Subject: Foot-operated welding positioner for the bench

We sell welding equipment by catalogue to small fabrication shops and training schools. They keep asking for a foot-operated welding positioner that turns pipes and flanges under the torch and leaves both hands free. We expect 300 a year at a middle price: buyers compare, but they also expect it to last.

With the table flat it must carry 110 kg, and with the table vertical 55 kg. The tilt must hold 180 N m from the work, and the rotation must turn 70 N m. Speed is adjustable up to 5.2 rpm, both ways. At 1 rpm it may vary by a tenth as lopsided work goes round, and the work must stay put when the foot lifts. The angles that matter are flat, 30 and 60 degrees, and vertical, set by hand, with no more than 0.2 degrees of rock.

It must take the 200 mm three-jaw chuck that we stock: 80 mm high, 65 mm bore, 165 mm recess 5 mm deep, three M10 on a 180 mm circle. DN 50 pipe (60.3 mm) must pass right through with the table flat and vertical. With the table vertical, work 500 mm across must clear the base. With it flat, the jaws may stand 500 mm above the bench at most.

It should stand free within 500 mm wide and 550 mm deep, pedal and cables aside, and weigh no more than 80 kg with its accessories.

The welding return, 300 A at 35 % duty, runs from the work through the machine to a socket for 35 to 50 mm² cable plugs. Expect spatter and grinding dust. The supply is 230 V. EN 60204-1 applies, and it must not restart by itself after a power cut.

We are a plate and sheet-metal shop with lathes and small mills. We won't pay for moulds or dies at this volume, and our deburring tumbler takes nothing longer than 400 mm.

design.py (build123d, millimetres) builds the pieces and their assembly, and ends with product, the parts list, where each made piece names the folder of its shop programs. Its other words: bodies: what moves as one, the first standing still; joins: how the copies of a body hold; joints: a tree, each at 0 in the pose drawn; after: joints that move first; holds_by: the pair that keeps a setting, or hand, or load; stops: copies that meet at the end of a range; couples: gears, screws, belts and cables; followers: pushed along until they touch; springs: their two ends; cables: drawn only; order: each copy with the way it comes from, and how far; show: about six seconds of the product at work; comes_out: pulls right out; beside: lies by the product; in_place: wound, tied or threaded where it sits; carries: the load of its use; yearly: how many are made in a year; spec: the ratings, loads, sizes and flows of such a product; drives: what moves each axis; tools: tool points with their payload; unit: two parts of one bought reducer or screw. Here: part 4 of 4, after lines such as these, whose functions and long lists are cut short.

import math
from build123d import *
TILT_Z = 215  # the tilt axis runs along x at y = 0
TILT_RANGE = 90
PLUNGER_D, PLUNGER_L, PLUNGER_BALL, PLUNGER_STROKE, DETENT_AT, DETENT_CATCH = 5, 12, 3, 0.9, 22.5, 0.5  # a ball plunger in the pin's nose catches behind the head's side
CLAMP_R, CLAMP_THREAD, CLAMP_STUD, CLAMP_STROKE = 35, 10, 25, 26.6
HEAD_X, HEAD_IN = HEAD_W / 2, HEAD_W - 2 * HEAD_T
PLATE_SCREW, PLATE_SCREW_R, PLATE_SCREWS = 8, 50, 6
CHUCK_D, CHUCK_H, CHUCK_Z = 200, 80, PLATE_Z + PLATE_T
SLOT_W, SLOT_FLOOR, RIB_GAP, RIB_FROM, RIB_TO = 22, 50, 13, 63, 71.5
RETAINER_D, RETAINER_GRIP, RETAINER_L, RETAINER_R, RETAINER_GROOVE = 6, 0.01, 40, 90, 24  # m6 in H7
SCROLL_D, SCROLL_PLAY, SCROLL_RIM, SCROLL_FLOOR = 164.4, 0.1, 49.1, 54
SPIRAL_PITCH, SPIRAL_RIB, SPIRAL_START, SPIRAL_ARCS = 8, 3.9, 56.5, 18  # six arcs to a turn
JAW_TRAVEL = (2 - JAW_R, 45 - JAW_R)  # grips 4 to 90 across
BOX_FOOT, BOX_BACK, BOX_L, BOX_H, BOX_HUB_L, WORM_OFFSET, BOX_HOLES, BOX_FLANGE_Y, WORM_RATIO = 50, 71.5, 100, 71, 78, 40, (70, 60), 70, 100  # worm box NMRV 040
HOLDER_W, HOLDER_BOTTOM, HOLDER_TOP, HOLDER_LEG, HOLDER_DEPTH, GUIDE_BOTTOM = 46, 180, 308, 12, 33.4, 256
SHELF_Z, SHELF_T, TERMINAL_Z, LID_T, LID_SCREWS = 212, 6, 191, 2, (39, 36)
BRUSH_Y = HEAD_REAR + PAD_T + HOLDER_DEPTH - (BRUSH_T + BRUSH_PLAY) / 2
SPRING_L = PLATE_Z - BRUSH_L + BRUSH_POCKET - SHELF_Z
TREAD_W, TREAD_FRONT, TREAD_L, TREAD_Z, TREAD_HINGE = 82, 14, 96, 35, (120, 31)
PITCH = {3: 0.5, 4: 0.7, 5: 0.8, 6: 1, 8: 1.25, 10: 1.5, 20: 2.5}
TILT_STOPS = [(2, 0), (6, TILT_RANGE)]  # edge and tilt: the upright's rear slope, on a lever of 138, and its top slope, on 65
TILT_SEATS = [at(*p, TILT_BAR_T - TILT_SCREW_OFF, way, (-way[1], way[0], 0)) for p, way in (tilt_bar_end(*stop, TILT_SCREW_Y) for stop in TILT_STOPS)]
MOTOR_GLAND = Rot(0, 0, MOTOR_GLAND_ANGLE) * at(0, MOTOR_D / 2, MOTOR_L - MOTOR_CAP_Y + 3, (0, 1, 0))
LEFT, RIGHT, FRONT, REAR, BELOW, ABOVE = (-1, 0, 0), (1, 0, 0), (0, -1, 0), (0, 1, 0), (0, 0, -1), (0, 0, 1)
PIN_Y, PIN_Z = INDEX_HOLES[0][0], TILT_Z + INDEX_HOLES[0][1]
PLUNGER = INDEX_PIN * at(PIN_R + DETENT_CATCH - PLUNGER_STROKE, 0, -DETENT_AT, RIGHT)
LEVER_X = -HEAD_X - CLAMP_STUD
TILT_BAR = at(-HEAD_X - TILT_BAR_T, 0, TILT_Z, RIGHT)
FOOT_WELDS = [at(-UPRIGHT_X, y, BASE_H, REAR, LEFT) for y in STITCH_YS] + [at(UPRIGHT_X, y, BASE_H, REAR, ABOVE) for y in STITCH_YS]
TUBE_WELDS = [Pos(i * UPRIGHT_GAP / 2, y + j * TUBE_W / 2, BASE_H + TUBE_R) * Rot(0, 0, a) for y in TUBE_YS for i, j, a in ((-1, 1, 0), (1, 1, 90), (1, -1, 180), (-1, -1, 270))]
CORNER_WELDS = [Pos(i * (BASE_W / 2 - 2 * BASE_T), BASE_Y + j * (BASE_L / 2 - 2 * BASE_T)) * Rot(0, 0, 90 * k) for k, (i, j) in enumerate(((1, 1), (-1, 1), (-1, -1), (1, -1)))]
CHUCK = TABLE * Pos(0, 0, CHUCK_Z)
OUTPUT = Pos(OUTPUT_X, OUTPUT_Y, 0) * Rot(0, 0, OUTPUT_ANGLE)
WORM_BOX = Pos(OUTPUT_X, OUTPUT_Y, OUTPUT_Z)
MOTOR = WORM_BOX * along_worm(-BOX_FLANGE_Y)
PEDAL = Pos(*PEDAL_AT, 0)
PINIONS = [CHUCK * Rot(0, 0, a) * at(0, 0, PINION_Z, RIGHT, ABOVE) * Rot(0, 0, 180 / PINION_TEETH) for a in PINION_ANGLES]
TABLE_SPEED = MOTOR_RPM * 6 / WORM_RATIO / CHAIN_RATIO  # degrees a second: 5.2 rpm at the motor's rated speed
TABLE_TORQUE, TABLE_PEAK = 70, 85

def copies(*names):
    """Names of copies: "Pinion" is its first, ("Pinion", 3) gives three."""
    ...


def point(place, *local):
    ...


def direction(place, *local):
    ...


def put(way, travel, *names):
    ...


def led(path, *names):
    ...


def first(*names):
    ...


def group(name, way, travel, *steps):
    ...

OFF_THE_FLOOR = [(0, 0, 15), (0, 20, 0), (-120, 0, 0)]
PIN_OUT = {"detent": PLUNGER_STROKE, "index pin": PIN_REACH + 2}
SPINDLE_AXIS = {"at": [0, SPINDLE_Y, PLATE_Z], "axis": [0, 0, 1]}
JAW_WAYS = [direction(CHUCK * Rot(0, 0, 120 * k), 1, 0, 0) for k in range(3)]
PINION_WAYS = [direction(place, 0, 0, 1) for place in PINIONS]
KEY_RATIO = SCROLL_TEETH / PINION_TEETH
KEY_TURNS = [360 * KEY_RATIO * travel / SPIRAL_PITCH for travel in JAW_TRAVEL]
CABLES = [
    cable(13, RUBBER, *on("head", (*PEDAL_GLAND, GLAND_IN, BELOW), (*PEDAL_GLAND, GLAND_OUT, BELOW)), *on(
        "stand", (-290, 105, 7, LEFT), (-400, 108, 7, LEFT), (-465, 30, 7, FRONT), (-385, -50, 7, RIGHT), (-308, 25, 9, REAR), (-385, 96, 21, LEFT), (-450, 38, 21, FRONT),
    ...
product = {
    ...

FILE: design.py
    "bodies": {
        "stand": copies("Base"),
        "head": copies(
            "Head left side", "Head right side", "Head top", "Head floor", "Head rear", "Bearing housing", "Tension lug", "Tilt bar", ("Tilt screw", 2), ("Tilt shim", 2),
            ("Pivot bush", 2), ("Bearing outer ring", 2), "Outer spacer", "Circlip",
            "Slide plate", ("Slide screw", 4), "Tension screw", "Tension nut", "Worm box case", ("Foot screw", 4), ("Foot nut", 4), "Motor stator", "Motor gland", ("Motor screw", 4), ("Motor washer", 4), ("Motor nut", 4),
            "Chain", "Guard band", "Guard floor", "Guard tab", ("Guard screw", 2), "Tab screw", "Guard lid", ("Guard lid screw", 2),
            "Brush pad", ("Pad screw", 4), "Brush holder", ("Holder screw", 2), "Brush lid", ("Lid screw", 4), "Brush spring", "Spring peg", ("Cable lug", 3), "Lug washer", "Terminal screw",
            "Case", "Case top", "Case floor", ("Case spacer", 4), ("Case screw", 4), ("Clinch nut", 6), ("Tray standoff", 4), "Supply tray", ("Tray screw", 4), "Power supply", ("Supply screw", 4), ("Supply washer", 4),
            ("Board stud", 4), ("Standoff", 4), "Speed board", ("Board nut", 4), "Starter case", "Starter bezel", "Start button", "Off button", ("Starter screw", 4), ("Starter nut", 4),
            "Pedal gland", "Mains gland", "Lead gland", "Pedal gland nut", "Mains gland nut", "Lead gland nut",
            ("Earth stud", 2), "Panel stud", ("Stud ring", 3), ("Earth tag", 4), ("Earth washer", 3), ("Earth nut", 3), "Panel", ("Panel screw", 6), ("Toggle switch", 2), ("Toggle boot", 2),
            "Potentiometer", "Potentiometer nut", "Speed knob", "Stop collar", "Stop body", "Stop head", "Stop nut", "Stop contacts", "Fuse holder", "Fuse nut"),
        "table": copies("Spindle", ("Bearing inner ring", 2), ("Inner spacer", 2), "Spindle key", "Spindle sprocket", "Lock nut", "Faceplate", ("Faceplate screw", PLATE_SCREWS), ("Chuck screw", 3),
                        "Chuck body", ("Retaining pin", 3), "Chuck cover", ("Cover screw", 3)),
        "output shaft": copies("Output shaft", "Worm wheel", "Wheel key", "Sprocket key", "Shaft washer", "Shaft spring washer", "Shaft screw",
                               "Drive sprocket", "Sprocket washer", "Sprocket spring washer", "Sprocket screw"),
        "rotor": copies("Motor rotor", "Motor key", "Worm"),
        "scroll": copies("Scroll"),
        **{f"pinion {k}": [f"Pinion-{k}"] for k in (1, 2, 3)},
        **{f"jaw {k}": copies(f"Jaw {k}") for k in "ABC"},
        "index pin": copies("Index pin", "Ball knob", "Plunger body"),
        "detent": copies("Plunger ball"),
        "clamp lever": copies("Clamp lever"),
        "brush": copies("Brush"),
        "treadle": copies("Pedal treadle"),
    },
    "joins": [
        # MAG fillet welds, stitched along the uprights' feet; those on the head are ground flush or lie out of sight
        *[[f"{side} upright-1", other, "weld"] for side in ("Left", "Right") for other in copies("Base", ("Cross tube", 2))],
        *[[name, "Base-1", "weld"] for name in copies(("Corner weld", len(CORNER_WELDS)), ("Foot weld", len(FOOT_WELDS)))],
        *[[name, f"Cross tube-{k // 4 + 1}", "weld"] for k, name in enumerate(copies(("Tube weld", len(TUBE_WELDS))))],
        *[[f"Head {side} side-1", other, "weld"] for side in ("left", "right") for other in copies("Head top", "Head floor", "Head rear")],
        ["Tension lug-1", "Head right side-1", "weld"], ["Tilt bar-1", "Head left side-1", "weld"],
        ["Bearing housing-1", "Head floor-1", "weld"],  # at its nose only, 40 below the finished seats, so that these stay round; its collar bears on the head's top
        # TIG seams on the sheet
        ["Socket shroud-1", "Socket bracket-1", "weld"], ["Guard floor-1", "Guard band-1", "weld"], ["Guard tab-1", "Guard band-1", "weld"],
        ["Case top-1", "Case-1", "weld"], ["Case floor-1", "Case-1", "weld"],
        *[[name, "Case-1", "weld"] for name in copies(("Earth stud", 2))], *[[name, "Panel-1", "weld"] for name in copies("Panel stud", ("Board stud", 4))],  # by capacitor discharge
        ["Pivot bush-1", "Head left side-1", "press"], ["Pivot bush-2", "Head right side-1", "press"], ["Speed knob-1", "Potentiometer-1", "press"],
        ["Circlip-1", "Bearing housing-1", "snap"], *[[name, "Pedal base-1", "glue"] for name in copies(("Pedal foot", 4))],
        *[[name, "Case-1", "press"] for name in copies(("Clinch nut", 6), ("Starter nut", 4), ("Tray standoff", 4))],
        *[[name, "Spindle-1", "press"] for name in copies(("Bearing inner ring", 2))],
    ],
    "joints": [
        {"name": "tilt", "type": "hinge", "on": "stand", "moves": "head", "at": [0, 0, TILT_Z], "axis": [1, 0, 0], "range": [0, TILT_RANGE],
         "after": {**PIN_OUT, "clamp": CLAMP_STROKE}, "holds_by": ["Index pin-1", "Left upright-1"]},
        {"name": "rotation", "type": "hinge", "on": "head", "moves": "table", **SPINDLE_AXIS},
        {"name": "output shaft", "type": "hinge", "on": "head", "moves": "output shaft", "at": point(WORM_BOX), "axis": [0, 0, 1]},
        {"name": "rotor", "type": "hinge", "on": "head", "moves": "rotor", "at": point(MOTOR), "axis": [0, 1, 0]},
        {"name": "index pin", "type": "slide", "on": "head", "moves": "index pin", "at": [-HEAD_X, PIN_Y, PIN_Z], "axis": LEFT, "range": [0, PIN_OUT["index pin"]], "comes_out": True,
         "after": {"detent": PLUNGER_STROKE}},
        # the hole's edge presses the ball in when the pin is pulled with about 15 N
        {"name": "detent", "type": "slide", "on": "index pin", "moves": "detent", "at": point(PLUNGER), "axis": direction(PLUNGER, 0, 0, -1), "range": [0, PLUNGER_STROKE]},
        {"name": "clamp", "type": "screw", "on": "stand", "moves": "clamp lever", "at": [LEVER_X, 0, TILT_Z - CLAMP_R], "axis": LEFT, "pitch": PITCH[CLAMP_THREAD], "range": [0, CLAMP_STROKE]},
        {"name": "chuck key", "type": "hinge", "on": "table", "moves": "pinion 1", "at": point(PINIONS[0], 0, 0, RETAINER_R), "axis": PINION_WAYS[0], "range": KEY_TURNS},
        *[{"name": f"pinion {k + 1}", "type": "hinge", "on": "table", "moves": f"pinion {k + 1}", "at": point(PINIONS[k], 0, 0, RETAINER_R), "axis": PINION_WAYS[k]} for k in (1, 2)],
        {"name": "scroll", "type": "hinge", "on": "table", "moves": "scroll", "at": point(CHUCK, 0, 0, SCROLL_FLOOR), "axis": [0, 0, 1]},
        *[{"name": f"jaw {k}", "type": "slide", "on": "table", "moves": f"jaw {k}", "at": point(CHUCK, 0, 0, RIB_FROM), "axis": way, "range": JAW_TRAVEL, "comes_out": True} for k, way in zip("ABC", JAW_WAYS)],
        {"name": "brush", "type": "slide", "on": "head", "moves": "brush", "at": [0, BRUSH_Y, GUIDE_BOTTOM], "axis": [0, 0, 1], "range": [-4, 0]},
        {"name": "pedal", "type": "hinge", "on": "stand", "moves": "treadle", "at": point(PEDAL, 0, *TREAD_HINGE), "axis": [1, 0, 0], "range": [0, 10]},
    ],
    "stops": [{"joint": "tilt", "at": tilt, "between": [f"Tilt screw-{k}", "Left upright-1"]} for k, (_, tilt) in enumerate(TILT_STOPS, 1)] + [
        {"joint": "clamp", "at": 0, "between": ["Clamp lever-1", "Head left side-1"]}, {"joint": "clamp", "at": CLAMP_STROKE, "between": ["Clamp lever-1", "Socket shroud-1"]}],
    "couples": [
        {"follows": "output shaft", "drive": "rotation", "between": ["Drive sprocket-1", "Spindle sprocket-1"], "belt": "Chain-1"},
        {"follows": "rotor", "drive": "output shaft", "ratio": WORM_RATIO, "between": ["Worm-1", "Worm wheel-1"], "unit": True},
        {"follows": "scroll", "drive": "chuck key", "ratio": -1 / KEY_RATIO, "between": ["Scroll-1", "Pinion-1"]},
        *[{"follows": f"pinion {k}", "drive": "scroll", "ratio": -KEY_RATIO, "between": [f"Pinion-{k}", "Scroll-1"]} for k in (2, 3)],
        *[{"follows": f"jaw {k}", "drive": "scroll", "ratio": -SPIRAL_PITCH / 360, "between": [f"Jaw {k}-1", "Scroll-1"]} for k in "ABC"],
    ],
    "followers": [{"joint": "brush", "between": ["Brush-1", "Faceplate-1"], "toward": 1}],
    "springs": [{"copy": "Brush spring-1", "from": ["head", [0, BRUSH_Y, SHELF_Z]], "to": ["brush", [0, BRUSH_Y, SHELF_Z + SPRING_L]]}],
    "drives": [{"joint": "rotation", "by": ["Motor stator-1", "Motor rotor-1"], "rated": TABLE_TORQUE, "peak": TABLE_PEAK, "speed": TABLE_SPEED}],
    "tools": [{"on": "Chuck body-1", "at": point(CHUCK, 0, 0, CHUCK_H), "payload_kg": 110}],
    "carries": [{"on": ["Chuck body-1"], "newtons": 1080}],
    "cables": CABLES,
    "order": [
        first("Base"), put(ABOVE, 60, ("Cross tube", 2)), put(LEFT, 60, "Left upright"), put(RIGHT, 60, "Right upright"),
        {"put": copies(("Corner weld", len(CORNER_WELDS)), ("Foot weld", len(FOOT_WELDS)), ("Tube weld", len(TUBE_WELDS))), "in_place": "poured"},
        *group(
            "head", ABOVE, 220,
            first("Head floor"), put(LEFT, 30, "Head left side"), put(RIGHT, 30, "Head right side"), put(REAR, 30, "Head rear"), put(ABOVE, 30, "Head top"),
            put(ABOVE, 170, "Bearing housing"), put(RIGHT, 30, "Tension lug"), put(LEFT, 30, "Tilt bar"), put(LEFT, 20, "Pivot bush-1"), put(RIGHT, 20, "Pivot bush-2"),
            *[put(direction(TILT_BAR * seat, 0, 0, 1), 90, f"{name}-{k}") for k, seat in enumerate(TILT_SEATS, 1) for name in ("Tilt shim", "Tilt screw")],
            put(ABOVE, 130, "Bearing outer ring-1", "Bearing inner ring-1"), put(ABOVE, 110, "Outer spacer"), put(ABOVE, 110, "Inner spacer-1"),
            put(ABOVE, 60, "Bearing outer ring-2", "Bearing inner ring-2"), put(ABOVE, 40, "Circlip"),
            *group(
                "table", ABOVE, 230,
                first("Spindle"), put(ABOVE, 30, "Faceplate"), put(ABOVE, 40, ("Faceplate screw", PLATE_SCREWS)),
                put(ABOVE, 30, "Chuck body", "Scroll", ("Pinion", 3), ("Retaining pin", 3), "Chuck cover", ("Cover screw", 3), "Jaw A", "Jaw B", "Jaw C"),
                put(BELOW, 40, ("Chuck screw", 3))),
            put(BELOW, 110, "Inner spacer-2"), put(JAW_WAYS[0], 20, "Spindle key"), put(BELOW, 60, "Spindle sprocket"), put(BELOW, 30, "Lock nut"),
            put(FRONT, 40, "Tension nut"),
            *group(
                "drive", RIGHT, 60,
                first("Worm box case", "Worm wheel", "Worm"), *group("motor", FRONT, 50, first("Motor stator", "Motor rotor"), put(direction(MOTOR, 1, 0, 0), 10, "Motor key")),
                put(BELOW, 20, "Motor nut-1", "Motor nut-3"), put(ABOVE, 20, "Motor nut-2", "Motor nut-4"), put(FRONT, 10, ("Motor washer", 4)), put(FRONT, 40, ("Motor screw", 4)),
                put(direction(MOTOR * MOTOR_GLAND, 0, 0, 1), 20, "Motor gland"), put(LEFT, 30, "Slide plate"),
                put(BELOW, 20, "Foot nut-1", "Foot nut-3"), put(ABOVE, 20, "Foot nut-2", "Foot nut-4"), put(LEFT, 40, ("Foot screw", 4)), put(BELOW, 10, "Guard lid"), put(BELOW, 15, ("Guard lid screw", 2))),
            put(RIGHT, 40, ("Slide screw", 4)),
            *group("shaft", BELOW, 90, first("Output shaft"), put(direction(OUTPUT, 1, 0, 0), 15, "Wheel key", "Sprocket key"), put(BELOW, 40, "Drive sprocket"),
                   put(BELOW, 10, "Sprocket washer"), put(BELOW, 10, "Sprocket spring washer"), put(BELOW, 20, "Sprocket screw")),
            put(ABOVE, 10, "Shaft washer"), put(ABOVE, 10, "Shaft spring washer"), put(ABOVE, 20, "Shaft screw"),
            put(FRONT, 50, "Tension screw"), {"put": ["Chain-1"], "in_place": "opened"},
            *group("guard", BELOW, 80, first("Guard band"), put(BELOW, 10, "Guard floor"), put(ABOVE, 20, "Guard tab")), put(REAR, 20, ("Guard screw", 2)), put(BELOW, 20, "Tab screw"),
            *group("brush gear", REAR, 60, first("Brush holder"), put(FRONT, 20, "Brush pad"), put(FRONT, 25, ("Holder screw", 2)), put(BELOW, 20, "Spring peg"),
                   put(ABOVE, 100, "Brush spring"), put(ABOVE, 90, "Brush"), put(REAR, 10, "Brush lid"), put(REAR, 15, ("Lid screw", 4))),
            put(REAR, 30, ("Pad screw", 4)), *[put(REAR, 30, name) for name in copies(("Cable lug", 3), "Lug washer", "Terminal screw")]),
        put(LEFT, 10, "Pivot washer-1"), put(LEFT, 220, "Pivot bolt"), put(RIGHT, 35, "Pivot washer-2"), led([(26.3, 0, 0), (0, 0, 120)], "Pivot nut"), put(LEFT, 30, "Clamp lever"),
        *group("pin", LEFT, 40, first("Index pin"), put(LEFT, 20, "Ball knob")), put(FRONT, 45, "Plunger body", "Plunger ball"),
        put(LEFT, 20, ("Case spacer", 4)),
        *group(
            "control box", LEFT, 40,
            first("Case"), put(LEFT, 110, ("Earth stud", 2)), put(RIGHT, 15, ("Tray standoff", 4)),
            *[led([(10, 0, 0), (0, side * 30, 0), (-40, 0, 0)], *copies(("Clinch nut", 6))[k:k + 3]) for k, side in ((0, -1), (3, 1))], led([(0, -30, 0), (-100, 0, 0)], ("Starter nut", 4)),
            put(ABOVE, 10, "Case top"), put(BELOW, 10, "Case floor"), put(REAR, 20, "Starter case", "Starter bezel", "Start button", "Off button"), put(REAR, 70, ("Starter screw", 4)),
            put(BELOW, 20, "Pedal gland", "Mains gland", "Lead gland"), led(OFF_THE_FLOOR, "Pedal gland nut", "Mains gland nut", "Lead gland nut"),
            *[put(LEFT, 110, *names) for names in ([("Stud ring", 2)], [("Earth tag", 2)], ["Earth tag-3"], [("Earth washer", 2)], [("Earth nut", 2)])]),
        put(LEFT, 120, ("Case screw", 4)),
        *group("supply", LEFT, 110, first("Power supply"), put(RIGHT, 10, "Supply tray"), put(RIGHT, 10, ("Supply washer", 4)), put(RIGHT, 10, ("Supply screw", 4))),
        put(LEFT, 110, ("Tray screw", 4)),
        *group(
            "panel", LEFT, 70,
            first("Panel"), put(RIGHT, 25, "Panel stud", ("Board stud", 4)), *[put(RIGHT, 20, name) for name in ("Stud ring-3", "Earth tag-4", "Earth washer-3", "Earth nut-3")],
            put(RIGHT, 20, ("Toggle switch", 2), "Potentiometer"), put(LEFT, 25, ("Toggle boot", 2), "Potentiometer nut"), put(LEFT, 25, "Speed knob"),
            put(LEFT, 10, "Stop collar"), put(LEFT, 30, "Stop body", "Stop head"), put(RIGHT, 20, "Stop nut"), put(RIGHT, 20, "Stop contacts"), put(LEFT, 45, "Fuse holder"), put(RIGHT, 40, "Fuse nut"),
            put(RIGHT, 25, ("Standoff", 4)), put(RIGHT, 40, "Speed board"), put(RIGHT, 40, ("Board nut", 4))),
        put(LEFT, 20, ("Panel screw", 6)),
        put(LEFT, 20, "Socket block"), put(LEFT, 30, ("Block screw", 2)),
        *group("socket", LEFT, 20, first("Socket bracket"), put(REAR, 20, "Socket shroud"), put(FRONT, 50, "Socket body", "Socket contact"), put(REAR, 70, "Socket nut"),
               *[put(REAR, 40, name) for name in ("Cable lug-4", "Lug washer-2", "Lug nut")]),
        put(LEFT, 10, ("Bracket washer", 2)), put(LEFT, 16, ("Bracket screw", 2)),
        put(ABOVE, 30, "Pedal base", "Pedal hood", "Pedal treadle", "Pedal inlet", ("Pedal foot", 4), ("Hood screw", 4)),
        put(ABOVE, 30, "Mains plug", "Outside jaw A", "Outside jaw B", "Outside jaw C"), put(ABOVE, 30, "Key shank", "Key bar", "Key screw"),
    ],
    "show": [
        {"move": {"chuck key": -2160}, "seconds": 1},
        {"move": {"detent": PLUNGER_STROKE, "clamp": CLAMP_STROKE}, "seconds": 0.2},
        {"move": PIN_OUT, "seconds": 0.4},
        {"move": {"tilt": TILT_RANGE}, "seconds": 1.5},
        {"move": {"index pin": 0}, "seconds": 0.4},
        {"move": {"detent": 0, "clamp": 0}, "seconds": 0.2},
        {"move": {"pedal": 10}, "seconds": 0.3},
        {"move": {"rotation": 180}, "seconds": 5.8, "steady": True},
        {"move": {"pedal": 0}, "seconds": 0.3},
    ],
    "beside": copies("Outside jaw A", "Outside jaw B", "Outside jaw C", "Key shank", "Key bar", "Key screw"),
    "spec": {"grams": 66500, "volts": 230, "watts": 150, "loads": [{"joint": "tilt", "newton_metres": 180}, {"joint": "rotation", "newton_metres": TABLE_TORQUE}]},
}
